A builder of service robots needs a five-finger right hand for the end of a robot arm. It will pick up tools, boxes and household things made for people, so it must be about as large as a human hand and hold them as one does. Each finger closes on its own. The thumb moves across the palm and also toward the fingers, each independently. The forearm belongs to the arm's own joints, so everything that moves the hand must be inside it. A held object must not drop when the supply fails.

The hand works indoors, in dry and slightly dusty air. Users change a damaged finger at their own bench with hand tools, without disturbing the thumb.

The maker is a small precision machine shop. Its machines work in three axes, and tooling made for a single part must be simple and pay back at this volume. One fitter builds each hand.

| Item | Target or limit |
|---|---|
| Volume | 400 a year |
| Cost, parts and labour | 2,500 euros |
| Wrist face to longest fingertip | 225 mm, ±5 mm |
| Width over palm and fingers, without thumb | at most 110 mm |
| Mass | at most 790 g |
| Force at the middle of each pad | 25 N |
| Grip of the whole hand | 80 N |
| Load hung on four fingers | 10 kg |
| Finger travel at the knuckle | at least 75° |
| Thumb travel across the palm | at least 80° |
| Full closing, unloaded | at most 1.0 s |
| Full-force grips | one every 2 s |
| Life | 1,000,000 grips |
| Supply | 24 V DC, 48 W in a normal grip |
| Arm adapter | 42 mm spigot, four radial M2.5 threads at 90°, 3.6 mm from the wrist face |
| Connection | M8, four pins, A-coded (IEC 61076-2-104), at the back of the wrist; RS485 |

## Design

**Finding room for the drives**

Four fingers that close on their own and a thumb with two independent motions make six drives, all inside the hand. Driving every joint separately would add five motors that I have no room or mass for. So each outer joint is coupled to the joint before it by a rigid link. Tendons could do the same, but they stretch and need retensioning, which I don't want to leave to a user.

My first idea is a gearmotor lying across each knuckle. A coreless motor with gearhead and encoder that suits this force is 12 mm across and 37 mm long. Four fingers within 110 mm leave 27.5 mm each, so it doesn't fit. The motors must stand in the palm and push or pull.

A motor in line with its screw is the simplest linear drive, but it needs about 47 mm for screw and bearings plus 37 mm of motor, 84 mm in all. Under the little finger there are 74 mm between the bracket and the wrist, or 79 mm with the whole length tolerance. I fold the drive: the motor stands beside the screw, and two 28-tooth gears of module 0.4 join them over 11.2 mm. It is now 50.7 mm long and 14 mm wide. The fingers stand 22.3 to 23 mm apart, and there is still space for a drive across the heel.

The grip has to survive a power failure. A ball screw would run back and need six brakes. A plain No. 6-32 screw has a lead angle of 4.8°, against a friction angle of about 6.6° in MoS2 grease, so on paper it locks itself, by 1.8°. I pay with a screw efficiency of only 42 %.

The cost aim decides the next step: all six drives share motor, gears, screw, nut and bearings. That makes 2,400 equal sets a year instead of small lots of special ones. Only the housings, ends and rods differ where they must.

**A straight finger sets the force**

Drawing the rod in closes the finger. A link takes the pull to a lever inside the finger, which turns the tip as the knuckle closes. The worst case is a straight finger, where the rod has only 7.4 mm of lever on the knuckle. There the tip turns 1.88 times as fast as the inner segment, so the pad moves 41.7 + 1.88 × 32 = 102 mm for each radian. Pressing with 25 N therefore asks 2.55 N m.

The motor gives 6.8 mN m per ampere. At 1.25 A, less 0.05 A idle, through the 20:1 head and 32 % overall efficiency, the 0.794 mm lead gives 413 N on the rod. With 12 % lost in guide, pins and return spring, 413 × 0.88 × 7.4 mm = 2.69 N m, or 26.4 N at the pad. As the lever grows, the controller lowers the current.

Speed follows from the same screw: 33,000 rpm / 20 / 60 × 0.794 mm = 21.8 mm/s. A finger uses 17.3 mm of the 18 mm stroke.

Two thrust ball bearings, 5 × 10 × 4 mm and rated 830 N static, hold each screw both ways. The lever's pivot carries about 550 N at 25 N on the pad. A 3 mm pin in a bronze bush 8.8 mm long brings that to 21 MPa. The drive link's two pins are 3 mm as well; the other finger joints get 2 mm pins. These pins are hardened 420 stainless and greased.

A knock that folds a finger shouldn't reach the screw, so the drive link has a slot with a small spring, good for about 3 mm. An extension spring behind each lever keeps the play on one side.

Lever and bracket are milled from 7075, inner segment and tip from 6061. Rods and drive links are 16MnCr5, case-hardened where pins bear. The pads are moulded NBR, bonded to the tips and pegged.

**The thumb answers four fingers**

Whatever the fingers press, the thumb must hold. One drive lies across the heel on two trunnions and turns the thumb's carrier by a 12.4 mm crank. Its least lever is 7.0 mm, with the thumb swung right out, which gives 413 × 0.88 × 7.0 mm = 2.5 N m. A longer crank would give more torque, but 90° already uses 17.4 mm of stroke.

The bending drive could sit in the palm with a linkage past the swing axis, but the palm is full. It goes into the thumb itself and works against the carrier through a solid link. At 1.0 A it presses with about 29 N. Holding is harder: 80 N on the pad acts over 143 mm against a lever of 14.5 mm, so the rod sees 789 N. The screw has to hold this without current.

The same grip puts about 11 N m on the swing shaft (80 N × 136 mm). Carrier and yoke are therefore 7075, and the carrier's neck is 7.4 mm deep with a 3 mm fillet. The thumb's root moves too much for a rigid cover. A chloroprene bellows, 1.2 mm thick, closes it; it is bonded to the palm and grips the thumb's sleeve.

**Two legs carry everything**

The drive in the heel needs a window through the frame, which leaves a leg on each side. With 25 N on each of four straight fingers, 100 N × 175 mm = 17.5 N m passes through them. A die-cast frame would save machining, but its tool has to pay back over 400 frames a year. I mill it from 7075, from front, back and below, so three axes suffice. One leg is solid behind the thumb's bearing blocks and the other has a gusset. I estimate under 200 MPa at the notches and 2 mm of give at the fingertips, both still to be tested.

The covers add no strength to the frame, though an object held against the palm presses on the palm cover. They are moulded in PC-ABS, 1.6 mm thick, with 1° of draft, and each tool opens in one direction without slides. The wrist collar is turned from 7075 with a 42 mm bore. The M8 plug goes in from inside with its lead already on.

**Leads, assembly and service**

One board lies behind the finger drives. Each motor has one keyed six-core lead. The thumb's lead passes near the swing axis with a slack loop. Encoders sit on the motors, so the hand homes against the ends of the strokes; when the supply fails, the controller stores the counts.

The fitter builds and runs the six drives first. The swing drive and carrier go onto the frame from the front, then come the collar, thumb, palm cover, bellows and thumb tip. The four fingers, complete with their drives, go in from the back, each on three screws. Board and back cover close the hand.

**Check against the brief**

- Length: met, 225 mm against 225 ± 5 mm. Width: met, 95 mm at the little fingertip against 110 mm.
- Mass: missed. My tally is about 890 g, of which the six drives take about 380 g. That is the price of drives in the hand and steel screws. I see no cheap way to take 100 g out, so before release I must ask the buyer whether the arm can carry them; if not, frame, collar and housings have to be made lighter and their strength worked out again. The model doesn't have such lighter parts yet.
- Pad force: to be tested. By calculation the fingers give 26.4 N where the lever is least, only 6 % over the target, and the thumb 29 N. Beyond the middle of the pad it falls, to about 21 N near the end.
- 80 N grip: to be tested. Squeezed in pairs, the fingers could give 105 N and are held to 80 N; the thumb's bearing then carries 789 of 830 N, a thin margin.
- 10 kg hook: to be tested. On straight fingers it puts about 340 N on each rod.
- Travel: met at the knuckle, 85° against 75°. Across the palm: missed so far. The joints allow 90°, but how the bellows folds as the thumb moves has still to be worked out and tried: if it kept its drawn shape, it would meet the thumb's rod, link and coupler.
- Closing: met by calculation with the No. 6-32 screw, 17.4 / 21.8 = 0.80 s for the slowest axis against 1.0 s; with No. 6-40 and less travel it is to be tested. The motor speed is high for such a gearhead, and the supplier must confirm it.
- Grip rate: met by calculation in time, 0.80 + 0.1 + 0.80 = 1.7 s against 2 s, and the new travel must keep to it. Heat is to be tested: a squeeze costs 19.5 W × 0.1 s = 2 J, which 1.2 W of lasting loss covers in 1.6 s.
- Life: to be tested, above all the motors' brushes and the bronze nuts, which run 1,000,000 × 1.6 s = 444 h.
- Holding without power: missed so far, as it rests on 1.8° of friction margin. That is too little over someone's feet, so before release the screws must become No. 6-40, which leaves 2.9°, and pass a test under vibration. The slowest axis then needs all of the 1.0 s, so some of the travel beyond 75° and 80° has to go, and the new travel has to be worked out together with the bellows. The model doesn't have these changes yet: it still has the No. 6-32 screws and the full travel.
- Supply: 24 V is met; 48 W is to be tested. At 20 N a finger the windings take 4 × 0.96² × 12.5 = 46 W, and the board comes on top; if that passes 48 W, the controller must squeeze the fingers in pairs.
- Adapter and plug: met, for a spigot up to 10 mm long; above that the plug's inner end is in the way, so I must ask the buyer for the spigot's length. RS485: missed so far. The board's circuit still has to be drawn and then tested; the model has only the bare board with its sockets, so the controller's force limits and stored counts aren't there yet either.
- Finger change: met, with back cover and board off and the thumb untouched.
- Cost: not costed. Parts, labour and moulds must be priced against 2,500 euros before release. The common drive, the slide-free cover tools and the headed small pins serve it.

Three weak spots remain. The buffer yields only toward closing, so a straight finger pushed open reaches the bearing's 830 N at 60 N on the middle of the pad, or just under 50 N at its end, and the arm must not press harder. I must ask the buyer whether it can keep to that; if not, the buffer has to yield both ways. The thumb's drives are reached only by removing the bonded bellows. The finger linkages lie open, which suits dry rooms only; how they wear in slight dust belongs in the life test.

design.py (build123d, millimetres) builds the pieces and their assembly, and ends with product, the parts list, where each made piece names the folder of its shop programs. Its other words: bodies: what moves as one, the first standing still; joins: how the copies of a body hold; joints: a tree, each at 0 in the pose drawn; loops: pins that close a linkage; couples: gears, screws, belts and cables; springs: their two ends; cables: drawn only; order: each copy with the way it comes from, and how far; show: about six seconds of the product at work; stands: false if it is held, hung or bolted down; mounted: what a wall, door or bench holds; slings: cloth or cord fast to two bodies; bends: pressed aside as the other moves; part_of: the larger machine; yearly: how many are made in a year; spec: the ratings, loads, sizes and flows of such a product; drives: what moves each axis; tools: tool points with their payload. Part 1 of 3:

FILE: design.py
"""Five-finger robot hand, right: four linkage fingers and an opposable thumb, moved by six miniature electric cylinders."""
import functools
import math

from build123d import *


# ---- Pivots: a slotted pin that is fast in the outer link and turns in bronze bushes in the inner one, and a slotted round nut
PIN_D, LOAD_PIN_D, PIN_PLAY = 2.0, 3.0, 0.03  # the thicker pins carry a rod's force
PIN_LAND, PIN_LEAD_IN = 0.8, 0.2  # the land under the head is a press fit
PIVOT_BUSH_D, LOAD_BUSH_D, SMALL_BUSH_L, BUSH_EDGE = 3.0, 4.0, 2.0, 0.15  # reamed in line after pressing, and greased
BUSH_FLANGE_D, BUSH_FLANGE_T, FLANGED_BUSH_L = 3.8, 0.25, 2.2  # the flanges take up the side play of a finger's two joints
PIN_THREAD, PIN_PITCH, PIN_NECK_D, PIN_THREAD_L = 1.2, 0.25, 1.04, 0.8  # the thread ends under the nut's slot
PIN_SCREW, PIN_SCREW_L, PIN_SCREW_NECK, PIN_TAP = 1.6, 2.5, (1.37, 0.4), 3.2
NUT_SPIGOT_D, NUT_SPIGOT_L = 1.9, 0.3  # seats on the pin's shoulder and covers the thread's run-out
PIN_HEAD_D, PIN_HEAD_H, PIN_NUT_H = 3.5, 1.1, 1.2
PIN_SLOT_W, PIN_SLOT_DEPTH = 0.5, 0.35
PIN_SEAT_D = 3.6
GRIP_LONG, GRIP_MID, GRIP_SHORT = 17.6, 12.2, 9.0
# grip, shank, and the length of the land; the root pin, under the thumb's sleeve, is held by its land alone
PINS = {"Long pin": (GRIP_LONG, PIN_D, PIN_LAND), "Middle pin": (GRIP_MID, PIN_D, PIN_LAND), "Root pin": (GRIP_MID, PIN_D, 4.0), "Fork pin": (GRIP_LONG, LOAD_PIN_D, PIN_LAND),
        "Lever pin": (GRIP_MID, LOAD_PIN_D, 1.5), "Short pin": (GRIP_SHORT, LOAD_PIN_D, 2.0), "Crank pin": (GRIP_SHORT, LOAD_PIN_D, 3.0)}
STUDS, STUD_D, STUD_END = {"Root pin": 4.1, "Crank pin": 3.95}, 2.4, 1.0  # these heads carry a stud for a spring, with its neck so far out
NECK_W, NECK_DEPTH = 0.8, 0.25  # the neck that a spring's loop lies in
SIDE_PLAY, LEAD_IN = 0.1, 0.3
PRESS, LIGHT_PRESS, SLIP = 0.02, 0.01, 0.05

# ---- Tapped holes, by thread: pitch, and the clearance hole
PITCH = {1.6: 0.35, 2: 0.4, 2.5: 0.45, 3: 0.5, 4: 0.7}
CLEAR = {1.6: 1.8, 2: 2.2, 2.5: 2.9, 3: 3.4}
SUNK_D = {1.6: 3.2}

# ---- Electric cylinder: z = 0 is the face that the rod leaves, the motor lies toward +y
MODULE, TEETH, BACKLASH = 0.4, 28, 0.04
CENTRES = MODULE * TEETH
CYL_W, CYL_END, CYL_R = 14.0, 6.9, 2.5
MOTOR_CORNER_R, LUGGED_R = 6.0, 2.0  # the edges round the motor; those beside a finger's lugs are cut with a corner rounder
CYL_DEPTH = CENTRES + 2 * CYL_END
HEAD_T = 3.0
BORE_FLOOR, MOTOR_FACE, HOUSING_FOOT = -35.4, -40.2, -46.0
MOTOR_D, MOTOR_L, MOTOR_BORE = 12.0, 37.0, 12.1  # 24 of motor, 11 of gearhead and 2 of encoder
MOTOR_PILOT, MOTOR_SHAFT, MOTOR_FLAT, SHAFT_PLAY = 4.0, 3.0, 1.0, 0.02
MOTOR_ROOM, MOTOR_FLAT_L = (12.5, 0.8), 3.7  # a recess in the head leaves 1.0 behind the encoder; the flat is 0.7 longer than the pinion
MOTOR_SCREWS = [(x, CENTRES) for x in (-4.1, 4.1)]
GEAR_TOP, GEAR_W, GEAR_GAP, GEAR_ROOM = -42.0, 3.0, 0.4, 12.3
GEAR_FOOT = GEAR_TOP - GEAR_W
THRUST, WASHER_T = (5.0, 10.0, 4.0), 1.1  # thrust ball bearing F5-10M: bore, outside, height
SHIM_T, END_PLAY = 0.2, 0.03  # the shim is chosen from 0.1 to 0.5, for an end play of 0.01 to 0.06
COLLAR_OF_SCREW, JOURNAL_L, SCREW_BUSH_D, SCREW_BUSH_BORE = 8.5, 3.4, 4.8, 3.55
TOP_SEAT = GEAR_TOP + GEAR_GAP
PRY_NOTCH_D = 3.0  # between the upper bearing's seat and the motor's bore
SPIGOT_TOP = GEAR_FOOT - GEAR_GAP
KEEPER_D, KEEPER_BORE, KEEPER_TOP = 5.0, 3.6, GEAR_FOOT - SIDE_PLAY  # a ring on the cap keeps the pinion on its flat, and leaves 1.0 under the shaft's end
FOOT_FLOOR = GEAR_FOOT - THRUST[2] - END_PLAY - SHIM_T
CAP_T, CAP_BOSS_D, CAP_BOSS_END = 1.6, 11.4, -50.7
HEAD_SCREWS = [(x, y) for x in (-5.0, 5.0) for y in (-4.2, 4.2)]
CAP_SCREWS = [(x, y) for x in (-5.2, 5.2) for y in (-5.1, CENTRES / 2)]
# a finger's cylinder stands on three lugs, which are screwed to the frame from the back
MOUNT_SCREWS, LUG_R, LUG_Y = [(-9.0, -16.0), (9.0, -16.0), (-9.0, -40.0)], 2.0, (-3.5, -1.0)
LUG_ROOM = (2.6, 5.0, 8.6)  # a lug's notch in the frame: its radius, and from where to where
KEY_SCREW = (-4.2, -15.8)  # keys the thumb's sleeve to its cylinder
HEAD_TAP, CAP_TAP, KEY_TAP = 5.8, 4.0, 4.1
LEAD_NOTCH_W, LEAD_NOTCH_H = 5.0, 2.5
SCREW_D, SCREW_LEAD, SCREW_TOP, THREAD_END = 3.505, 0.794, -9.0, -34.3  # No. 6-32 UNC
NUT_BORE, NUT_D, NUT_FLANGE, NUT_STUB, NUT_RELIEF, NUT_SLOT = 8.0, 7.95, 3.4, 4.5, 1.2, (1.0, 0.8)
PISTON_D, STUB_RUN_OUT, SOCKET_PILOT, SOCKET_TAP = 7.7, 1.0, 1.5, 5.0  # the rod's pilot is a pitch deeper than the run-out of the nut's thread
KEY_SLOT, KEY_W, KEY_L, KEY_REACH, KEY_RELIEF_D, KEY_RELIEF_Y = 3.2, 3.1, 5.0, 6.2, 2.6, -3.85
BUSH_D, BUSH_BORE, BUSH_PRESS, BUSH_L = 7.6, 6.02, 0.03, 7.0  # the bore closes to 6 when it is pressed in
ROD_D, ROD_PLAY, ROD_PITCH, ROD_BORE, ROD_BORE_L = 6.0, 0.04, 0.5, 3.8, 23.5
# from the rod's foot: its pin, and the top of its piston; and how far its tang is turned from its key.
# The nut stops on the bore's floor and the piston on the bush, each 0.2 to 0.4 beyond the joint's range
RODS = {"Push rod": (34.3, 7.0, 0), "Thumb rod": (34.6, 11.9, 90)}
TANG_W, TANG_L, TANG_R = 2.6, 4.8, 2.5  # its eye is case-hardened and ground
TRUNNION_Z, TRUNNION_DEPTH = -26.0, 2.2

# ---- What the drives give: 415 N on a finger's rod in a squeeze, 90 N for good, and 21.8 mm/s
VOLTS, MOTOR_RPM, MOTOR_OHMS, MOTOR_TORQUE, MOTOR_IDLE, GEARHEAD = 24, 33000, 12.5, 6.8, 0.05, 20  # N mm for each A; A at no load
EFFICIENCY = 0.81 * 0.94 * 0.42  # gearhead; spur pair and bearings; screw in MoS2 grease, whose lead angle of 4.8 degrees is under its friction angle of 6.6
CURRENT_LIMITS = {"index": 1.25, "middle": 1.25, "ring": 1.25, "little": 1.25, "thumb": 1.0, "swing": 1.25}  # mean currents, which the controller holds
COPPER_LOSS = 1.2  # W that a motor may lose for good
# the rod's least lever on its joint, the share of its force that guide, pins, return spring and bellows leave there, and its stroke
KNUCKLE_LEVER, SWING_LEVER, BEND_LEVER = (7.4, 0.88, 17.3), (7.0, 0.88, 17.4), (14.5, 0.88, 12.6)

# ---- Drive link with its collision buffer, along z from the rod's pin
LINK_L, LINK_W, LINK_DEPTH, LINK_END = 15.5, 4.5, 5.6, 3.0
LINK_BEVEL_Z, GREASE_HOLE_D = 16.6, 1.5  # where the bevel of its end begins, and the hole in that end
LINK_EYE_R, LINK_FORK, LINK_BOSS_D = 2.5, 2.8, 4.4  # the pin is fast in the bosses on its fork
LINK_WINDOW_W, LINK_WINDOW_Z, LINK_SLOT_W = 1.5, (7.6, 9.2), 3.1  # the slot's end is case-hardened
BUFFER_TRAVEL, BUFFER_SCREW, BUFFER_SCREW_L, BUFFER_FLOOR = 3.0, 2.5, 3.0, 5.9  # the spring goes in from the fork, after the pin, and stands on a set screw
SPRING_D, SPRING_WIRE, SPRING_COILS, SPRING_FREE = 1.9, 0.3, 12, 9.4  # 2.2 N as fitted
SPRING_L, BUFFER_TAP = LINK_L - LOAD_PIN_D / 2 - BUFFER_FLOOR, BUFFER_FLOOR + 1.5 * PITCH[BUFFER_SCREW]

# ---- Finger: (y, z) from the knuckle's axis
KNUCKLE_Y = 16.5
FINGERS = {"index": (33.8, 133.3, 2.0), "middle": (10.8, 138.0, 0.0), "ring": (-11.5, 133.8, -0.7), "little": (-34.0, 123.6, -4.5)}  # x, z, fan
KNUCKLE_RANGE = 85
ROD_Y, DECK_Z, DECK_W, DECK_SEAT = -14.5, -26.0, 17.0, (4.0, 2.0)
LEVER_PIVOT, LEVER_DRIVE, TIE_PIN = (-5.0, -3.2), (-9.9, 8.8), (0.0, -9.5)
FORK_W, FORK_GAP = 14.4, 9.0
POST_FRONT, POST_BACK, POST_STEP, POST_STEP_R, POST_GAP_Z = -3.8, 1.6, -13.0, 3.0, -17.5
KNUCKLE_BOSS_R, LEVER_BOSS_R = 3.6, 2.8
RIB_W, RIB_H, RIB_BEVEL = 20.6, 4.7, 1.7  # the cross rib at the foot of the posts; each bracket carries its own length of it
LEVER_W, LEVER_BAR_W, LEVER_BRIDGE, LEVER_RECESS, LEVER_EYE_R = 8.8, 4.0, 15.5, -4.0, 3.0
LEVER_BAR = (21.0, 35.0)  # where the lever runs under the web

# ---- Extension springs, one for each axis: they hold pivots, thread and thrust bearing on the flank that grips, so that their play isn't felt
# Outside, wire, coils, and the stretch as drawn. At the end of the range each works its loops at half the wire's strength
TENSION_SPRINGS = {"Return spring": (4.2, 0.5, 28, 3.8),  # behind a finger's lever: 3.3 to 7.2 N, with 1.6 N of initial tension
                   "Thumb spring": (4.2, 0.7, 56, 11.0),  # in the sleeve, from the yoke to the tip's root: 14.5 to 18.2 N, with 5.4 N
                   "Swing spring": (4.8, 0.7, 68, 16.0)}  # over the swing cylinder, from the frame to the crank: 6.8 to 16 N, with 3.7 N
HOOK_PINS, HOOK_END = {"Hook pin": (1.5, 6.0), "Spring post": (2.5, 18.0)}, 0.9  # grooved pins, with a neck so far from the end
HOOK_ON_LEVER, HOOK_ON_YOKE, HOOK_ON_FRAME = (3.5, 35.5), (-3.3, 26.8), (-37.8, -17.9)  # where their necks stand
HOOK_POST_D, HOOK_POST_AT, HOOK_POST_END, HOOK_NOTCH = 2.0, (8.4, 13.2), 7.2, (1.0, 0.4)  # in the inner segment: the loop's place, and its notch, wide and deep

# ---- Inner segment: along z from the knuckle; the straight finger leans toward the palm
LEAN, INNER_L, INNER_W, CHEEK_T = 6.0, 41.7, 19.0, 2.0
INNER_BACK, INNER_WALL, INNER_KNEE = 12.0, 1.3, 13.0
INNER_HEEL, INNER_TOP, INNER_TOP_SLOPE = (6.0, -3.8), 49.4, 19.0
BELLY_CENTRE, BELLY_R, INNER_FOOT_R = (32.5, 21.3), 42.0, 4.5
RIM_R, SPINE_R = 1.5, 2.0
WEB_SPAN, WEB_SET, TUNNEL_FRONT = (26.0, 38.0), 0.9, -3.0
TUNNEL_R = 2.6  # the channel's corners are round
NOTCH_W, NOTCH_TOP = 5.6, 31.0
UNDERCUT_D, UNDERCUT_W, UNDERCUT_X, UNDERCUT_Y, UNDERCUT_Z = 12.0, 4.0, 1.4, -2.6, 23.7  # room for the lever behind the web

# ---- Tips and pad: along z from the outer joint
TIP_W, TIP_TAPER, TIP_END, TIP_END_R, TIP_EDGE_R, TIP_FRONT_R = 18.2, 1.0, 44.8, 6.5, 3.0, 1.5
TIP_FRONT, TIP_BACK = 0.4, 11.7
TIP_ROOT, THUMB_TIP_ROOT = (5.7, 9.4), (5.7, 12.0)  # where the body begins, in front and behind
TIP_LINK_PIN, TIP_SIGHT_HOLE, TIP_SIGHT_D, TIP_FORK_GAP = (4.4, -3.7), (5.8, 2.3), 1.5, 9.8
TIP_GROOVE_W, TIP_GROOVE_DEPTH = 1.0, 0.5
TIP_BORE_D, TIP_BORE_Y, TIP_BORE_END = 5.0, 5.0, 13.0  # in the root, between the lugs
PAD_START, PAD_SEAT, PAD_CORNER_R = 14.3, (5.4, 8.0), 1.5
PAD_PEGS, PAD_PEG_D, PAD_PEG_FLOOR = (21.0, 33.0), 4.0, 9.2
PAD_ROWS = [(13, 0.4, 7), (17, 0.5, 6), (21, 0.4, 4.8), (25, 0.0, 3.9), (29, -0.5, 3.4), (33, -0.4, 3.2), (36, 0.2, 3.1), (38.3, 1.0, 3), (40.5, 2.1, 3), (42.3, 3.4, 3), (43.6, 4.8, 3),
            (44.4, 6.2, 3), (44.75, 7.6, 3)]  # z, face, fullness

SWING_AT, SWING_ANGLE, SWING_RANGE = (28.0, -12.0), 32.5, (-42.5, 47.5)
THUMB_SIDE, THUMB_ROLL, THUMB_Z = 3.0, -7.0, 50.0
BEND_OUT, THUMB_RISE, BEND_RANGE = 28.4, 52.0, (-25, 20)
# in the thumb: (y, z) from the bend's axis, +y toward its back
THUMB_ROD_Y, THUMB_HEAD_Z, CARRIER_LINK_Y = -11.9, 26.0, -4.8
THUMB_ROD_X = CENTRES / 2  # rod and link lie on the little finger's side, so they stay far from the palm's flank when the thumb swings out
THUMB_DRIVE = (-16.0, 2.5)  # the link's pin in the carrier: the hand's whole grip of 80 N puts 690 to 790 N on the rod
THUMB_JOINT, THUMB_CURL, THUMB_LINK_PIN = (-9.2, 81.0), 12.0, (5.9, -1.2)
THUMB_TIP_AT = (-5.3, 2.3)
THUMB_TIP_PINS = [(3.3, 2.9), (8.4, 6.3)]
TONGUE_BACK, ROOT_W, ROOT_LUG_TOP, ROOT_SEAM = 10.6, 17.5, 2.8, 1.2
COUPLER_T, COUPLER_H, COUPLER_Y, COUPLER_EYE_R = 3.0, 3.0, -2.8, 2.3
YOKE_ARMS, YOKE_BACK, YOKE_BOSS_R = (3.35, 7.85), 2.0, 3.2
YOKE_TOP, YOKE_ROOT_R = 4.0, 4.0  # a pad on its head takes the moment of the arms, which stand beside it
YOKE_GROOVE_W, YOKE_GROOVE_END = 5.0, 6.1  # in the pad, for the link's pin when the rod is right in
EARS, EAR_R = (1.8, 4.8), 2.5
SLEEVE_W, SLEEVE_Y, SLEEVE_WALL, SLEEVE_EDGE_R = 27.4, (-20.1, 0.8), 1.15, 1.0  # as wide as the common cylinder asks
SLEEVE_R, SLEEVE_ROOM_R = (4.5, 5.3), (2.55, 3.4)  # corners in front and behind
SLEEVE_Z, SLEEVE_FRONT_END = (33.5, 88.2), 74.3
SLEEVE_STEP, SLEEVE_FOOT_R, SLEEVE_RAMP_Z, SLEEVE_RAMP_ANGLE = 2.8, 7.0, 48.0, 33.0  # the foot stands out behind, under a chamfer that runs round its corners into the flanks
SLEEVE_SCREW = (-2.8, 42.4)  # it clamps the sleeve to the cylinder, and stands off the middle to pass the coupler
SLEEVE_RIM, SLEEVE_RIM_TOP = 0.6, 35.3  # the rim that the bellows' cuff is drawn against
CRANK_R, CRANK_Z, CRANK_EYE_R, CRANK_THROAT, HUB_R = 12.4, 38.0, 2.35, 6.5, 3.8
CRANK_MIDDLE, CRANK_LIFT = 97.0, 1.2  # the crank's direction in the middle of the swing; its lower cheek is the thinner, to pass the cover's slanted flank
HUB_Z, HUB_BOSS_D, HUB_BOSS_H = (32.0, 50.3), 7.0, 0.4
NECK_Z, NECK_END, NECK_FILLET, CARRIER_FACE = 42.5, (-1.5, 8.2), 3.0, 12.0  # the neck carries the whole grip, so it is deep and runs into the stem with a fillet
CARRIER_W, CARRIER_STEM_W, CARRIER_EYE_R, CARRIER_EDGE_R = 19.8, 10.0, 3.2, 1.0  # the fork's edges are round, for the bellows slides on them
CARRIER_HEEL, CARRIER_STEM_FOOT, CARRIER_SLOT_FLOOR, LINK_SLOT_FLOOR = (-21.0, -1.0), -4.9, 20.9, 7.0  # the fork is wide only round its pins, and tall only beside the link
CARRIER_STEM_END = (-7.0, 4.0)  # the stem's foot and top at the neck
SWING_SHAFT_D, SWING_SHAFT_L, SWING_PLAY = 4.0, 28.0, 0.04
SWING_BUSH_D, SWING_BUSH_L, SWING_FLANGE_D, SWING_FLANGE_T = 6.0, 5.0, 8.0, 0.8
BLOCK_W, BLOCK_T, BLOCK_BEVEL, BLOCK_SCREW_X, BLOCK_TAP = 11.0, 5.2, 1.5, 3.2, 5.0
BLOCK_DOWEL_D, BLOCK_DOWEL_L, BLOCK_DOWEL_IN, BLOCK_DOWEL_PILOT = 2.0, 8.0, 5.0, (1.8, 5.6)
TRUNNION_AT = (-10.4, -2.5)
TRUNNION_THREAD, TRUNNION_PITCH, TRUNNION_GRIP, TRUNNION_NOSE = 5.0, 0.5, 5.0, (3.5, 2.1)  # a headed screw, with a nose that stops 0.3 short of its seat's floor
TRUNNION_HEAD_D, TRUNNION_HEAD_H, TRUNNION_SLOT, TRUNNION_RELIEF, TRUNNION_ROOM = 6.8, 2.5, (1.0, 0.8), 1.5, 7.2

# ---- Palm
WRIST_Z, PALM_X, PALM_FOOT_X, PALM_KNEE_Z, PALM_KNEE_R = 23.2, (-44.5, 46.0), (-32.5, 32.5), 42.0, 20.0
PALM_TOP = [(-44.5, 99.0), (3.0, 111.5), (13.0, 111.5), (46.0, 106.0)]
RAIL_Y, RAIL_T = (2.0, 12.0), 3.8
COVER_T, COVER_PLAY, COVER_INSIDE_R, BOSS_ROOT_R = 1.6, 0.3, 0.7, 0.5
DRAFT = 1.0  # the covers' sides and ends lean
PALM_ROWS = [(23.4, -27.5, 8, 13), (30, -27.8, 8.5, 13), (37, -28, 9, 13), (43, -27.2, 9.5, 12), (49, -23.8, 10, 10), (55, -17.8, 9.5, 9), (61, -12.5, 8.5, 8), (67, -9.9, 7.3, 7), (73, -9.3, 7, 7), (118, -9.3, 7, 7)]  # z, face, corner radii
BACK_ROWS = [(23.4, 17.5, 24.6), (37, 18.2, 25.3), (58, 19.5, 27.5), (84, 21, 29.8), (105, 21.8, 31), (119, 21.5, 30.3), (138, 20, 27.5)]  # z, flank, crown
BACK_TOP = [(-44.5, 114.0), (3.0, 130.0), (15.0, 130.0), (46.0, 124.5)]
BACK_BEVEL, BACK_CORNER_R = (5.0, 4.0), 9.0
THUMB_OPENING = [(60, 41.5, 0), (60, 66, 0), (36, 69, 8), (21, 69, 6), (14.5, 57, 8), (19.5, 41.5, 4)]  # under the bellows

# ---- Bellows: a foot on the palm, a knee round the carrier's fork, two sharp ridges and a long cuff. 40 Shore A
BELLOWS_T, CUFF_SQUEEZE, CUFF_PLAY = 1.2, 0.15, 0.3  # the cuff grips the sleeve, this far above its rim
# The middle of its wall. Its foot, just under the cover's skin: (x, y, z) from the top, by the little finger's side
BELLOWS_FOOT = [(28.5, -8, 77.5), (19.5, -8, 73), (12.5, -9, 66), (8.5, -14.5, 56), (10.5, -24.5, 43.5), (19, -26.5, 34.5), (30.5, -26, 36.5), (39.5, -18.5, 38), (44.5, 1, 39.5), (46.5, 4, 54),
                (46, 3, 70), (40, -7, 78)]
# Its folds: centre (x, out, z), rise, roll, half height, half width, fullness, and how far the bend in the wall reaches.
# They are deepest toward the fingers, so that no line of it stretches by more than a third, with the thumb opposed and wide open
BELLOWS_ROWS = [(-1.5, 12.5, 57.5, 22, 0, 18.5, 16.7, 2.3, 5), (-1.2, 26, 58.2, 43, 0, 20.6, 16.8, 2.15, 9), (-1.7, 30.6, 66.5, 60, -3, 14.8, 15.6, 2.15, 1.5), (-2, 31.8, 69.5, 59, -3.5, 18.6, 17.6, 2.1, 0.5),
                (-2.3, 36.1, 75.4, 60, -3.5, 14.3, 15.3, 2.8, 1.5), (-2.7, 39, 78.3, 59, -4, 18.2, 18.2, 2.05, 0.6)]
CUFF_ROWS = [(35, 1.7, 3), (40.2, 0.6, 0)]  # along the thumb: z, distance from the sleeve, and reach of the bend

# ---- Frame
PLATE_Y, RIB_Y, PAD_Y = -7.4, -1.5, 6.0
FRAME_BEVEL, WINDOW_Z, WINDOW_X, WINDOW_FLOOR = 3.7, (30.8, 45.2), (-36.0, 20.3), 6.0
CRANK_ROOM_X, CRANK_ROOM_TOP, CRANK_ROOM_FLOOR = 36.0, 50.3, 3.6  # with the room of the swing's spring
TRUNNION_LUG_W, SPRING_STEP = 9.0, (-12.0, -6.1)  # the spring passes in front of the upper trunnion's lug
BLOCK_Z = (HUB_Z[0] - BLOCK_T, HUB_Z[1] + BLOCK_T)
TRUNNION_FACES = (WINDOW_Z[0] - TRUNNION_GRIP, WINDOW_Z[1] + TRUNNION_GRIP)
BAY_X, BAY_TOP, PAD_X = 19.5, (39.5, 69.0), 15.5
COLLAR_SCREWS = [(x, y) for x in (-16.0, 16.0) for y in (7.3, -3.0)]
COLLAR_DOWELS, DOWEL_D, DOWEL_L, DOWEL_OUT = [(x, 7.3) for x in (-10.8, 10.8)], 3.0, 8.0, 2.0
SUPPLY_HOLE, LEAD_HOLE = (0.0, 8.6), (9.5, 55.4)
# hole, bore, length. A motor's plug passes its hole, and the supply plug a slot across its own; the slit grommets go in after the leads
SUPPLY_GROMMET, LEAD_GROMMET, SUPPLY_SLOT = (5.0, 3.8, 5.1), (8.0, 4.6, 2.1), (15.0, 2.5)
YOKE_GROMMET = (*LEAD_GROMMET[:2], LEAD_GROMMET[2] + YOKE_TOP)  # it lines the yoke's head and pad
LEAD_SEAT_D, LEAD_SEAT_Y = 9.5, PLATE_Y + 2 * LEAD_GROMMET[2]  # sunk so far that the two grommets line the whole hole
FRAME_POCKET_X, GUSSET = 30.0, (-20.0, 42.0)  # the legs beside the window carry the hand: one is solid, the other has a gusset from this x to this z
RAIL_WEB_TOP = BAY_TOP[1] + 5  # along the thumb's bay, a web ties the plate to the rail
BLOCK_SEAT_D, PALM_HOLE_D, PALM_SEAT_D = 4.8, 2.4, 4.6
PALM_SCREWS = [(-21.0, 87.0, -3.5), (21.2, 102.0, -3.5), (0.6, 55.5, -3.5), (-23.0, 27.2, PLATE_Y)]  # x, z, y of the boss's end
PALM_BOSS_D, PALM_PILOT, PALM_GRIP = 4.4, 1.75, 2.0
BOARD_SCREWS = [(-20.1, 62.0), (21.2, 62.0), (-20.1, 96.0), (21.2, 87.3)]  # between the fingers' lugs
BACK_SCREWS = [(-37.3, 44.5, RAIL_Y[1]), (38.8, 44.5, RAIL_Y[1]), (0.6, 104.0, 20.5)]
STANDOFF_L, STANDOFF_AF, BACK_BOSS_D, BACK_TAP = 22.0, 3.0, 6.6, 4.2
BOARD_AT, BOARD_SIZE, BOARD_T, BOARD_CORNER_R = (0.5, RIB_Y + STANDOFF_L, 79.0), (56.0, 42.0), 1.2, 2.0
# sockets on the board: x, y on the board, and the way that the mouth faces
SOCKETS = {"index": (-25.8, 5.0, 180), "middle": (-10.3, 18.8, 90), "ring": (11.5, 18.8, 90), "little": (25.8, 4.5, 0), "thumb": (-12.3, -18.8, 270), "swing": (-2.4, -18.8, 270), "supply": (10.2, -17.2, 270)}
SOCKET_SIZE, SUPPLY_SOCKET_SIZE = (7.0, 2.8, 1.75), (12.75, 6.1, 2.0)  # Hirose DF52 and Molex Pico-Lock 1.5, six ways: wide, deep, high
PLUG_GRIP = 1.5

# ---- Wrist collar: four radial M2.5 screws hold it on the arm adapter's 42 mm spigot
COLLAR_D, COLLAR_NOSE_D, COLLAR_STEP, COLLAR_BORE, COLLAR_TOP_T = 52.0, 49.5, 11.0, 42.0, 2.6
COLLAR_HOLE_Z, COLLAR_SEAT_D, COLLAR_SEAT_R, COLLAR_FLAT = 3.6, 5.2, 22.3, 24.3
PLUG_Z, PLUG_D, PLUG_PITCH, PLUG_FACE, PLUG_SEAT_D = 15.5, 8.0, 1.0, 25.2, 12.0  # the barrel is M8 x 1, A-coded, IEC 61076-2-104
PLUG_AF, PLUG_FLANGE_T, PLUG_NUT_T, PLUG_OUT = 10.0, 2.5, 2.5, 10.5  # it goes in from inside, where the collar's roof keeps its hexagon from turning
PLUG_FLAT, PLUG_FLAT_W = COLLAR_BORE / 2, 12.0


# ======== Geometry helpers
def turned(point, angle, about=(0, 0)):
    c, s = math.cos(math.radians(angle)), math.sin(math.radians(angle))
    return about[0] + point[0] * c - point[1] * s, about[1] + point[0] * s + point[1] * c


def belt(*wheels):
    """The face inside a belt laid anticlockwise round circles (x, y, r); it bends the other way round a negative r."""
    normals = []
    for (x0, y0, r0), (x1, y1, r1) in zip(wheels, wheels[1:] + wheels[:1]):
        normals.append(math.atan2(y1 - y0, x1 - x0) - math.acos((r0 - r1) / math.hypot(x1 - x0, y1 - y0)))
    on = lambda wheel, a: (wheel[0] + wheel[2] * math.cos(a), wheel[1] + wheel[2] * math.sin(a))
    edges = []
    for k, wheel in enumerate(wheels):
        before, after = normals[k - 1], normals[k]
        if wheel[2]:
            sweep = (after - before) % math.tau if wheel[2] > 0 else -((before - after) % math.tau)
            edges.append(Edge.make_three_point_arc(on(wheel, before), on(wheel, before + sweep / 2), on(wheel, after)))
        edges.append(Edge.make_line(on(wheel, after), on(wheels[(k + 1) % len(wheels)], after)))
    return Face(Wire(edges))


def outline(*corners):
    """The face inside an anticlockwise polygon whose corners are (x, y) or (x, y, radius)."""
    wheels = []
    for k, corner in enumerate(corners):
        here, radius = Vector(corner[:2]), corner[2] if len(corner) > 2 else 0
        a, b = ((Vector(other[:2]) - here).normalized() for other in (corners[k - 1], corners[(k + 1) % len(corners)]))
        centre = here + (a + b) * (radius / abs(a.cross(b).Z)) if radius else here
        wheels.append((centre.X, centre.Y, radius if a.cross(b).Z < 0 else -radius))
    return belt(*wheels)


def panel(x0, x1, y0, y1, radius=0):
    return outline((x0, y0, radius), (x1, y0, radius), (x1, y1, radius), (x0, y1, radius))


def prism(face, axis, start, end, mode=Mode.ADD):
    """Extrudes a face drawn in (y, z), (x, z) or (x, y) along that axis."""
    plane = {"x": Plane.YZ.offset(start), "y": Plane.XZ.offset(-start), "z": Plane.XY.offset(start)}[axis]
    return extrude(plane * face, amount=end - start, dir=[float(axis == a) for a in "xyz"], mode=mode)


def turn(*points, at=Plane.XY, mode=Mode.ADD):
    """Revolves a half section (r, z) about the plane's normal."""
    section = Face(Wire.make_polygon([at.from_local_coords((r, 0, z)) for r, z in points]))
    return revolve(section, Axis(at.origin, at.z_dir), mode=mode)


def bore(at, along, d, depth, point=False):
    tip = [(0, depth + 0.3 * d * point)]
    turn((0, 0), (d / 2, 0), (d / 2, depth), *tip, at=Plane(at, z_dir=along), mode=Mode.SUBTRACT)


def seat(at, along, d, depth):
    """A flat-bottomed bore with a lead-in at its mouth."""
    turn((0, 0), (d / 2 + LEAD_IN, 0), (d / 2, LEAD_IN), (d / 2, depth), (0, depth), at=Plane(at, z_dir=along), mode=Mode.SUBTRACT)


def tap_drill(thread, depth):
    """Diameter and depth of the hole under a blind thread."""
    return thread - PITCH[thread], depth + 1.6 * PITCH[thread]


def tapped(at, along, thread, depth):
    bore(at, along, *tap_drill(thread, depth), point=True)
    bore(at, along, thread, depth)


def sunk_hole(at, along, thread, depth):
    head, shank = SUNK_D[thread] / 2, CLEAR[thread] / 2
    turn((0, 0), (head, 0), (shank, head - shank), (shank, depth), (0, depth), at=Plane(at, z_dir=along), mode=Mode.SUBTRACT)


def pivot_hole(at, grip=None, d=PIN_D, middle=0):
    """A reamed hole along x, for a pin or for its bushes, with seats for the pin's head and nut."""
    bore((-20, *at), (1, 0, 0), d, 40)
    for side in (-1, 1) if grip else ():
        bore((middle + side * (grip / 2 - SIDE_PLAY / 2), *at), (side, 0, 0), PIN_SEAT_D, 3)


def between(rows, z):
    """The row at z, on a smooth curve through the rows that never overshoots them."""
    k = max(i for i in range(len(rows) - 1) if i == 0 or rows[i][0] <= z)
    step, values = rows[k + 1][0] - rows[k][0], []
    t = (z - rows[k][0]) / step
    for c in range(1, len(rows[0])):
        rates = [(b[c] - a[c]) / (b[0] - a[0]) for a, b in zip(rows, rows[1:])]
        slopes = [rates[0], *(2 * p * q / (p + q) if p * q > 0 else 0 for p, q in zip(rates, rates[1:])), rates[-1]]
        values.append((1 + 2 * t) * (1 - t) ** 2 * rows[k][c] + t * (1 - t) ** 2 * step * slopes[k] + t * t * (3 - 2 * t) * rows[k + 1][c] + t * t * (t - 1) * step * slopes[k + 1])
    return values


def oval(a, b, fullness, count=24):
    """Points round a superellipse."""
    rays = [(math.cos(k * math.tau / count), math.sin(k * math.tau / count)) for k in range(count)]
    return [(a * c / (abs(c) ** fullness + abs(s) ** fullness) ** (1 / fullness), b * s / (abs(c) ** fullness + abs(s) ** fullness) ** (1 / fullness)) for c, s in rays]


def gear_face():
    """Involute teeth of 20 degrees, one of them on +x."""
    pitch = MODULE * TEETH / 2
    base, tip, root = pitch * math.cos(math.radians(20)), pitch + MODULE, pitch - 1.25 * MODULE
    involute = lambda r: math.degrees(math.tan(math.acos(base / r)) - math.acos(base / r))
    half = lambda r: 90 / TEETH - math.degrees(BACKLASH / 2 / pitch) + involute(pitch) - involute(max(r, base))
    edges = []
    for k in range(TEETH):
        at = lambda r, side, tooth=k: turned((r, 0), tooth * 360 / TEETH + side * half(r))
        edges += [Edge.make_line(at(root, -1), at(base, -1)), Edge.make_three_point_arc(at(base, -1), at(pitch, -1), at(tip, -1)), Edge.make_line(at(tip, -1), at(tip, 1)),
                  Edge.make_three_point_arc(at(tip, 1), at(pitch, 1), at(base, 1)), Edge.make_line(at(base, 1), at(root, 1)), Edge.make_line(at(root, 1), at(root, -1, k + 1))]
    return Face(Wire(edges))


def disc(x, y, d):
    return Face(Wire.make_circle(d / 2, Plane((x, y, 0))))


# ======== Pivots
def pin_head(name):
    """The half section (r, z) of a pin's head, from its top; z = 0 is the face under it."""
    head, stud, neck = PIN_HEAD_D / 2, STUD_D / 2, STUDS.get(name)
    plain = [(head - 0.3, PIN_HEAD_H), (head, PIN_HEAD_H - 0.3), (head, 0)]
    if not neck:
        return [(0, PIN_HEAD_H), *plain]
    top, high, low = neck + STUD_END, neck + NECK_W / 2, neck - NECK_W / 2
    return [(0, top), (stud, top), (stud, high), (stud - NECK_DEPTH, high), (stud - NECK_DEPTH, low), (stud, low), (stud, PIN_HEAD_H), (head, PIN_HEAD_H), (head, 0)]


def pin_land(name):
    """A pin that two screws keep in place needs only a light press."""
    return PINS[name][1] + (LIGHT_PRESS if len(tapped_ends(name)) == 2 else PRESS)


def tapped_ends(name):
    """Of a thick pin: z of each end that takes a screw, and the way into it."""
    grip, d, _ = PINS[name]
    if d == PIN_D:
        return []
    return [(-grip, 1)] if name in STUDS else [(-grip, 1), (0, -1)]


def has_nut(name):
    return PINS[name][1] == PIN_D and name not in STUDS


def driver_slot(top):
    prism(panel(-PIN_SLOT_W / 2, PIN_SLOT_W / 2, top - PIN_SLOT_DEPTH, top + 1), "x", -PIN_HEAD_D / 2, PIN_HEAD_D / 2, Mode.SUBTRACT)


def pivot_pin(name):
    grip, d, land_l = PINS[name]
    shank, land, neck, end = (d - PIN_PLAY) / 2, pin_land(name) / 2, PIN_NECK_D / 2, -grip - PIN_THREAD_L
    head = pin_head(name) if len(tapped_ends(name)) < 2 else [(0, 0)]
    shoulder = NUT_SPIGOT_L * has_nut(name) - grip
    foot = [(neck, shoulder), (neck, -grip), (PIN_THREAD / 2, -grip), (PIN_THREAD / 2, end), (0, end)] if has_nut(name) else [(0, -grip)]
    with BuildPart() as pin:
        turn(*head, (land, 0), (land, -land_l), (shank, -land_l), (shank, shoulder + PIN_LEAD_IN), (shank - PIN_LEAD_IN, shoulder), *foot)
        for z, inward in tapped_ends(name):
            tapped((0, 0, z), (0, 0, inward), PIN_SCREW, PIN_TAP)
        if has_nut(name):
            driver_slot(PIN_HEAD_H)
    return pin.part


def make_long_pin():
    return pivot_pin("Long pin")


def make_middle_pin():
    return pivot_pin("Middle pin")


def make_short_pin():
    return pivot_pin("Short pin")


def make_lever_pin():
    return pivot_pin("Lever pin")


def make_fork_pin():
    return pivot_pin("Fork pin")


def make_crank_pin():
    return pivot_pin("Crank pin")


def make_root_pin():
    return pivot_pin("Root pin")


def make_pin_nut():
    head = PIN_HEAD_D / 2
    with BuildPart() as nut:
        turn((0, -NUT_SPIGOT_L), (NUT_SPIGOT_D / 2, -NUT_SPIGOT_L), (NUT_SPIGOT_D / 2, 0), (head, 0), (head, PIN_NUT_H - 0.3), (head - 0.3, PIN_NUT_H), (0, PIN_NUT_H))
        Hole(PIN_THREAD / 2)
        bore((0, 0, 0), (0, 0, -1), PIN_THREAD + 0.1, NUT_SPIGOT_L)
        driver_slot(PIN_NUT_H)
    return nut.part


def make_pin_screw():
    neck, run_out = PIN_SCREW_NECK[0] / 2, -PIN_SCREW_NECK[1]
    with BuildPart() as screw:
        turn(*pin_head("Pin screw"), (neck, 0), (neck, run_out), (PIN_SCREW / 2, run_out), (PIN_SCREW / 2, -PIN_SCREW_L), (0, -PIN_SCREW_L))
        driver_slot(PIN_HEAD_H)
    return screw.part


def small_bush(inside, outside, length=SMALL_BUSH_L):
    """z = 0 is its outer face; the other end leads into its seat."""
    hole, fit = inside / 2, (outside + PRESS) / 2
    with BuildPart() as bush:
        turn((hole + BUSH_EDGE, 0), (fit, 0), (fit, BUSH_EDGE - length), (fit - BUSH_EDGE, -length), (hole, -length), (hole, -BUSH_EDGE))
    return bush.part


def make_pivot_bush():
    return small_bush(PIN_D, PIVOT_BUSH_D)


def make_screw_bush():
    return small_bush(SCREW_BUSH_BORE, SCREW_BUSH_D)


def make_lever_bush():
    """It runs through both cheeks of the lever: 21 MPa under 25 N on a straight finger."""
    return small_bush(LOAD_PIN_D, LOAD_BUSH_D, LEVER_W)


def make_yoke_bush():
    """As long as an arm of the yoke, or the thumb's link, is wide: 17 MPa at most under 25 N on the thumb."""
    return small_bush(LOAD_PIN_D, LOAD_BUSH_D, LINK_W)


def make_flanged_bush():
    """z = 0 is the face under its flange."""
    hole, fit, flange, length = PIN_D / 2, (PIVOT_BUSH_D + PRESS) / 2, BUSH_FLANGE_D / 2, FLANGED_BUSH_L
    with BuildPart() as bush:
        turn((hole + BUSH_EDGE, BUSH_FLANGE_T), (flange, BUSH_FLANGE_T), (flange, 0), (fit, 0), (fit, BUSH_EDGE - length), (fit - BUSH_EDGE, -length), (hole, -length), (hole, BUSH_FLANGE_T - BUSH_EDGE))
    return bush.part


# ======== Electric cylinder
def cylinder_face(front=CYL_R):
    half, end = CYL_W / 2, CENTRES + CYL_END
    return outline((-half, -CYL_END, front), (half, -CYL_END, front), (half, end, MOTOR_CORNER_R), (-half, end, MOTOR_CORNER_R))


def bare_housing(**radii):
    with BuildPart() as housing:
        prism(cylinder_face(**radii), "z", HOUSING_FOOT, -HEAD_T)
        for y, d, floor in ((0, NUT_BORE, BORE_FLOOR), (CENTRES, MOTOR_BORE, MOTOR_FACE)):
            seat((0, y, -HEAD_T), (0, 0, -1), d, -HEAD_T - floor)
            bore((0, y, TOP_SEAT), (0, 0, -1), GEAR_ROOM, 10)
        seat((0, 0, TOP_SEAT), (0, 0, 1), THRUST[1] + SLIP, THRUST[2])
        bore((0, THRUST[1] / 2, TOP_SEAT), (0, 0, 1), PRY_NOTCH_D, THRUST[2])
        bore((0, 0, TOP_SEAT), (0, 0, 1), SCREW_BUSH_D, 10)
        bore((0, CENTRES, TOP_SEAT), (0, 0, 1), MOTOR_PILOT, 10)
        for x, y in MOTOR_SCREWS:
            sunk_hole((x, y, TOP_SEAT), (0, 0, 1), 1.6, MOTOR_FACE - TOP_SEAT)
        # the slot that keys the rod, and the notch for the motor's lead
        prism(belt((0, BORE_FLOOR + NUT_FLANGE, KEY_SLOT / 2), (0, 0, KEY_SLOT / 2)), "y", -CYL_END, -NUT_BORE / 2 + 0.5, Mode.SUBTRACT)
        prism(panel(-LEAD_NOTCH_W / 2, LEAD_NOTCH_W / 2, CENTRES, CYL_DEPTH), "z", -HEAD_T - LEAD_NOTCH_H, 0, Mode.SUBTRACT)
        for x, y in HEAD_SCREWS:
            tapped((x, y, -HEAD_T), (0, 0, -1), 2, HEAD_TAP)
        for x, y in CAP_SCREWS:
            tapped((x, y, HOUSING_FOOT), (0, 0, 1), 1.6, CAP_TAP)
    return housing.part

def make_housing():
    with BuildPart() as housing:
        add(bare_housing(front=LUGGED_R))
        for x, z in MOUNT_SCREWS:
            root = math.copysign(CYL_W / 2, x)
            prism(belt((root, z - x / abs(x) * LUG_R, 0), (x, z, LUG_R), (root, z + x / abs(x) * LUG_R, 0)), "y", *LUG_Y)
            prism(disc(x, z, CLEAR[2]), "y", *LUG_Y, Mode.SUBTRACT)
    return housing.part


def make_swing_housing():
    with BuildPart() as housing:
        add(bare_housing())
        for side in (-1, 1):
            seat((side * CYL_W / 2, 0, TRUNNION_Z), (-side, 0, 0), SCREW_BUSH_D, TRUNNION_DEPTH)
    return housing.part


def make_thumb_housing():
    with BuildPart() as housing:
        add(bare_housing())
        tapped((KEY_SCREW[0], -CYL_END, KEY_SCREW[1]), (0, 1, 0), 2, KEY_TAP)
    return housing.part


def make_gear_cap():
    with BuildPart() as cap:
        prism(cylinder_face(), "z", HOUSING_FOOT - CAP_T, HOUSING_FOOT)
        prism(disc(0, 0, CAP_BOSS_D), "z", CAP_BOSS_END, HOUSING_FOOT)
        prism(disc(0, 0, GEAR_ROOM - 0.05), "z", HOUSING_FOOT, SPIGOT_TOP)
        prism(disc(0, CENTRES, KEEPER_D), "z", HOUSING_FOOT, KEEPER_TOP)
        bore((0, CENTRES, HOUSING_FOOT), (0, 0, 1), KEEPER_BORE, KEEPER_TOP - HOUSING_FOOT)
        seat((0, 0, SPIGOT_TOP), (0, 0, -1), THRUST[1] + SLIP, SPIGOT_TOP - FOOT_FLOOR)
        bore((0, 0, SPIGOT_TOP), (0, 0, -1), SCREW_BUSH_D, SPIGOT_TOP - CAP_BOSS_END)
        for x, y in CAP_SCREWS:
            bore((x, y, HOUSING_FOOT), (0, 0, -1), CLEAR[1.6], CAP_T)
    return cap.part


def head_holes(y=0.0, z=0.0, thickness=HEAD_T):
    """The bush's seat, the recess over the motor and the four screw holes, in whatever closes a cylinder's rod end."""
    bore((0, y, z - HEAD_T), (0, 0, 1), BUSH_D, thickness)
    bore((0, y + CENTRES, z - HEAD_T), (0, 0, 1), *MOTOR_ROOM)
    for sx, sy in HEAD_SCREWS:
        bore((sx, y + sy, z - HEAD_T), (0, 0, 1), CLEAR[2], thickness)


def make_swing_head():
    with BuildPart() as head:
        prism(cylinder_face(), "z", -HEAD_T, 0)
        head_holes()
    return head.part


def make_rod_bush():
    inside, fit, pilot = BUSH_BORE / 2, (BUSH_D + BUSH_PRESS) / 2, NUT_BORE / 2 - 0.02
    with BuildPart() as bush:
        turn((inside, 0), (fit - 0.2, 0), (fit, -0.4), (fit, -HEAD_T), (pilot, -HEAD_T), (pilot, LEAD_IN - BUSH_L), (pilot - LEAD_IN, -BUSH_L), (inside, -BUSH_L))
    return bush.part


def make_lead_screw():
    """Its plain neck and foot run in bronze bushes, and a thrust bearing lies on each side of its gear."""
    shank, journal, end = SCREW_D / 2, THRUST[0] / 2, CAP_BOSS_END
    with BuildPart() as screw:
        turn((0, SCREW_TOP), (shank - 0.5, SCREW_TOP), (shank, SCREW_TOP - 0.5), (shank, TOP_SEAT + JOURNAL_L), (journal, TOP_SEAT + JOURNAL_L),
             (journal, TOP_SEAT), (COLLAR_OF_SCREW / 2, TOP_SEAT), (COLLAR_OF_SCREW / 2, GEAR_TOP), (0, GEAR_TOP))
        prism(gear_face(), "z", GEAR_FOOT, GEAR_TOP)
        turn((0, GEAR_FOOT), (journal, GEAR_FOOT), (journal, GEAR_FOOT - JOURNAL_L), (shank, GEAR_FOOT - JOURNAL_L), (shank, end + LEAD_IN), (shank - LEAD_IN, end), (0, end))
    return screw.part


def shaft_face(under=0.0):
    return disc(0, 0, MOTOR_SHAFT - under) & panel(-2, MOTOR_FLAT - under / 2, -2, 2)


def make_pinion():
    with BuildPart() as pinion:
        prism(gear_face(), "z", GEAR_FOOT, GEAR_TOP)
        prism(shaft_face(), "z", GEAR_FOOT, GEAR_TOP, Mode.SUBTRACT)
    return pinion.part


def make_screw_nut():
    """z = 0 is the face that seats on the rod's foot. It is round, so it may seat at any angle."""
    guide, stub = NUT_D / 2, ROD_D / 2
    with BuildPart() as nut:
        turn((0, -NUT_FLANGE), (guide - LEAD_IN, -NUT_FLANGE), (guide, LEAD_IN - NUT_FLANGE), (guide, 0), (stub, 0), (stub, NUT_STUB - LEAD_IN), (stub - LEAD_IN, NUT_STUB), (0, NUT_STUB))
        Hole(SCREW_D / 2)
        bore((0, 0, -NUT_FLANGE), (0, 0, 1), ROD_BORE, NUT_RELIEF)
        prism(panel(-NUT_SLOT[0] / 2, NUT_SLOT[0] / 2, -NUT_D, NUT_D), "z", -NUT_FLANGE, NUT_SLOT[1] - NUT_FLANGE, Mode.SUBTRACT)
    return nut.part


def rod(length, piston, tang_turn):
    """From its foot, along z to the pin. Key and tang are cut on the one piece, so the tang needs no setting."""
    body = (ROD_D - ROD_PLAY) / 2
    with BuildPart() as rod:
        turn((0, 0), (PISTON_D / 2, 0), (PISTON_D / 2, piston), (body, piston), (body, length + TANG_R), (0, length + TANG_R))
        prism(Rot(0, 0, -tang_turn) * panel(-KEY_W / 2, KEY_W / 2, -KEY_REACH, 0, 0.5), "z", 0, KEY_L)
        for side in (-1, 1):
            prism(disc(*turned((side * (KEY_W + KEY_RELIEF_D + 0.02) / 2, KEY_RELIEF_Y), -tang_turn), KEY_RELIEF_D), "z", 0, KEY_L + LEAD_IN, Mode.SUBTRACT)
        bore((0, 0, 0), (0, 0, 1), ROD_BORE, ROD_BORE_L, point=True)
        bore((0, 0, 0), (0, 0, 1), ROD_D - ROD_PITCH, SOCKET_TAP + 1.6 * ROD_PITCH)
        bore((0, 0, 0), (0, 0, 1), ROD_D, SOCKET_TAP)
        bore((0, 0, 0), (0, 0, 1), ROD_D + SLIP, SOCKET_PILOT)
        above = panel(-4, 4, length - TANG_L, length + 4)
        for side in (-1, 1):
            prism(above, "x", side * TANG_W / 2, side * 4, Mode.SUBTRACT)
        prism(above - belt((-3.1, length - TANG_L, 0), (3.1, length - TANG_L, 0), (0, length, TANG_R)), "x", -4, 4, Mode.SUBTRACT)
        pivot_hole((0, length), d=LOAD_PIN_D)
    return rod.part


def make_push_rod():
    return rod(*RODS["Push rod"])


def make_thumb_rod():
    return rod(*RODS["Thumb rod"])


def make_trunnion():
    """z = 0 is the face under its head."""
    head, shank, neck, nose, end = TRUNNION_HEAD_D / 2, TRUNNION_THREAD / 2, TRUNNION_THREAD / 2 - 0.8 * TRUNNION_PITCH, TRUNNION_NOSE[0] / 2, -TRUNNION_GRIP - TRUNNION_NOSE[1]
    with BuildPart() as screw:
        turn((0, TRUNNION_HEAD_H), (head - LEAD_IN, TRUNNION_HEAD_H), (head, TRUNNION_HEAD_H - LEAD_IN), (head, 0), (neck, 0), (neck, -TRUNNION_RELIEF), (shank, -TRUNNION_RELIEF),
             (shank, LEAD_IN - TRUNNION_GRIP), (shank - LEAD_IN, -TRUNNION_GRIP), (nose, -TRUNNION_GRIP), (nose, end + LEAD_IN), (nose - LEAD_IN, end), (0, end))
        prism(panel(-TRUNNION_SLOT[0] / 2, TRUNNION_SLOT[0] / 2, -head, head), "z", TRUNNION_HEAD_H - TRUNNION_SLOT[1], TRUNNION_HEAD_H, Mode.SUBTRACT)
    return screw.part


def forked_link(bevelled=False):
    half = LINK_DEPTH / 2
    with BuildPart() as link:
        prism(belt((0, 0, LINK_EYE_R), (half, 5, 0), (0, LINK_L + LINK_END - half, half), *[(-half, LINK_BEVEL_Z, 0)] * bevelled, (-half, 5, 0)), "x", -LINK_W / 2, LINK_W / 2)
        prism(disc(0, 0, LINK_BOSS_D), "x", (SIDE_PLAY - GRIP_SHORT) / 2, (GRIP_SHORT - SIDE_PLAY) / 2)
        prism(panel(-half, half, -4, LINK_FORK), "x", -(TANG_W + SIDE_PLAY) / 2, (TANG_W + SIDE_PLAY) / 2, Mode.SUBTRACT)
        pivot_hole((0, 0), d=LOAD_PIN_D)
    return link.part


def make_thumb_link():
    """It has no buffer, for it must push the bellows aside as the thumb opens."""
    with BuildPart() as link:
        add(forked_link())
        pivot_hole((0, LINK_L), d=LOAD_BUSH_D)
    return link.part


def make_drive_link():
    with BuildPart() as link:
        add(forked_link(bevelled=True))
        bore((0, 0, LINK_L), (0, 0, 1), GREASE_HOLE_D, LINK_END)
        prism(belt((0, LINK_L - BUFFER_TRAVEL, LINK_SLOT_W / 2), (0, LINK_L - (LINK_SLOT_W - LOAD_PIN_D) / 2, LINK_SLOT_W / 2)), "x", -LINK_W, LINK_W, Mode.SUBTRACT)
        prism(belt(*((0, z, LINK_WINDOW_W / 2) for z in LINK_WINDOW_Z)), "x", -LINK_W, LINK_W, Mode.SUBTRACT)
        bore((0, 0, LINK_FORK), (0, 0, 1), BUFFER_SCREW - PITCH[BUFFER_SCREW], LINK_L - BUFFER_TRAVEL - LINK_FORK)
        bore((0, 0, LINK_FORK), (0, 0, 1), BUFFER_SCREW, BUFFER_TAP - LINK_FORK)
    return link.part


def coil(d, wire, length):
    with BuildPart() as spring:
        prism(disc(0, 0, d), "z", 0, length)
        Hole(d / 2 - wire)
    return spring.part


def make_buffer_spring():
    return coil(SPRING_D, SPRING_WIRE, SPRING_L)


def loop_places(name, *hooks):
    """Where the wire of a spring's two loops lies: behind each hook, which is its middle and the radius of its neck."""
    (first, near), (second, far) = ((Vector(at), radius + TENSION_SPRINGS[name][1] / 2) for at, radius in hooks)
    along = (second - first).normalized()
    return first - along * near, second + along * far


def neck_r(name):
    return (HOOK_PINS[name][0] if name in HOOK_PINS else STUD_D) / 2 - NECK_DEPTH


def tension_spring(name):
    return coil(*TENSION_SPRINGS[name][:2], fitted_length(name))


def fitted_length(name):
    first, second = LOOPS_AT[name]
    return round((second - first).length, 1)


# ======== Finger
OUTER_JOINT = turned((0, INNER_L), LEAN)
LEVER_END = turned(TIP_LINK_PIN, LEAN, OUTER_JOINT)
LOOPS_AT = {"Return spring": loop_places("Return spring", ((0, *turned(HOOK_POST_AT, LEAN)), HOOK_POST_D / 2 - HOOK_NOTCH[1]), ((0, *HOOK_ON_LEVER), neck_r("Hook pin")))}


def make_return_spring():
    return tension_spring("Return spring")


def make_knuckle_bracket():
    front, back = ROD_Y - CYL_END, ROD_Y + CENTRES + CYL_END
    with BuildPart() as bracket:
        prism(panel(-DECK_W / 2, DECK_W / 2, front, back), "z", DECK_Z - HEAD_T, DECK_Z)
        post = belt((POST_FRONT - 2, DECK_Z - 1, 0), (POST_BACK + 2, DECK_Z - 1, 0), (POST_BACK + 2, DECK_Z + 2, -2), (POST_BACK + POST_STEP_R, POST_STEP - 2.6, -POST_STEP_R), (KNUCKLE_BOSS_R - 1, POST_STEP + 1.2, 1),
                    (0, 0, KNUCKLE_BOSS_R), (*LEVER_PIVOT, LEVER_BOSS_R), (POST_FRONT - 2, -8, -2), (POST_FRONT - 2, DECK_Z + 2, -2))
        prism(post, "x", -FORK_W / 2, FORK_W / 2)
        end, top = RIB_W / 2, DECK_Z + RIB_H
        prism(outline((-end, DECK_Z), (end, DECK_Z), (end, top - RIB_BEVEL), (end - RIB_BEVEL, top), (RIB_BEVEL - end, top), (-end, top - RIB_BEVEL)), "y", POST_FRONT, POST_BACK)
        prism(panel(-FORK_GAP / 2, FORK_GAP / 2, POST_GAP_Z, 10, 2.6), "y", -10, 10, Mode.SUBTRACT)
        pivot_hole((0, 0), d=PIVOT_BUSH_D)
        pivot_hole(LEVER_PIVOT, GRIP_MID, LOAD_PIN_D)
        pivot_hole(TIE_PIN, GRIP_MID)
        head_holes(ROD_Y, DECK_Z)
        for x, y in HEAD_SCREWS:
            bore((x, ROD_Y + y, DECK_Z), (0, 0, -1), *DECK_SEAT)
    return bracket.part


def make_lever():
    gap = LINK_W / 2 + SIDE_PLAY
    with BuildPart() as lever:
        side = belt((*LEVER_PIVOT, LEVER_EYE_R), (1.5, 3.0, -3.8), (0.5, 22, 1.6), (3.4, 33.5, -2), (*LEVER_END, 2.3), (-3.4, 33.4, -2), (-4.2, 21, -2), (-4.5, 16.6, 2), (*LEVER_DRIVE, 3.1), (-11.0, 1.6, -3))
        prism(side, "x", -LEVER_W / 2, LEVER_W / 2)
        for way in (-1, 1):
            prism(panel(-10, 10, *LEVER_BAR), "x", way * LEVER_BAR_W / 2, way * LEVER_W, Mode.SUBTRACT)
        prism(panel(-gap, gap, -10, LEVER_BRIDGE, 1.6), "y", -15, 5, Mode.SUBTRACT)
        prism(panel(-gap, gap, 0, 25), "y", -15, LEVER_RECESS, Mode.SUBTRACT)
        for at, d in ((LEVER_DRIVE, LOAD_PIN_D), (LEVER_PIVOT, LOAD_BUSH_D), (LEVER_END, PIVOT_BUSH_D)):
            pivot_hole(at, d=d)
        bore((0, -5, HOOK_ON_LEVER[1]), (0, 1, 0), HOOK_PINS["Hook pin"][0], 10)
    return lever.part


def belly_face(inset=0.0):
    """All that lies behind the inner segment's curved front edge and above its round foot."""
    y, z = BELLY_CENTRE
    down = math.degrees(math.asin((z - INNER_HEEL[1] - INNER_FOOT_R) / (BELLY_R - INNER_FOOT_R)))
    foot = turned((INNER_FOOT_R - BELLY_R, 0), down, BELLY_CENTRE)
    edge = lambda angle: turned((inset - BELLY_R, 0), angle, BELLY_CENTRE)
    toe = lambda angle: turned((inset - INNER_FOOT_R, 0), angle, foot)
    corners = [toe(90), (30, toe(90)[1]), (30, edge(-55)[1]), edge(-55)]
    return Face(Wire([Edge.make_three_point_arc(edge(-55), edge(0), edge(down)), Edge.make_three_point_arc(edge(down), toe(60), toe(90)), *(Edge.make_line(a, b) for a, b in zip(corners, corners[1:]))]))


def spine_face():
    """All that lies in front of its back, which turns in at the knee."""
    low = Vector(INNER_HEEL) * 2 - Vector(INNER_BACK, INNER_KNEE)
    return outline((-20, low.Y), (low.X, low.Y), (INNER_BACK, INNER_KNEE, 10), (INNER_BACK, 60), (-20, 60))
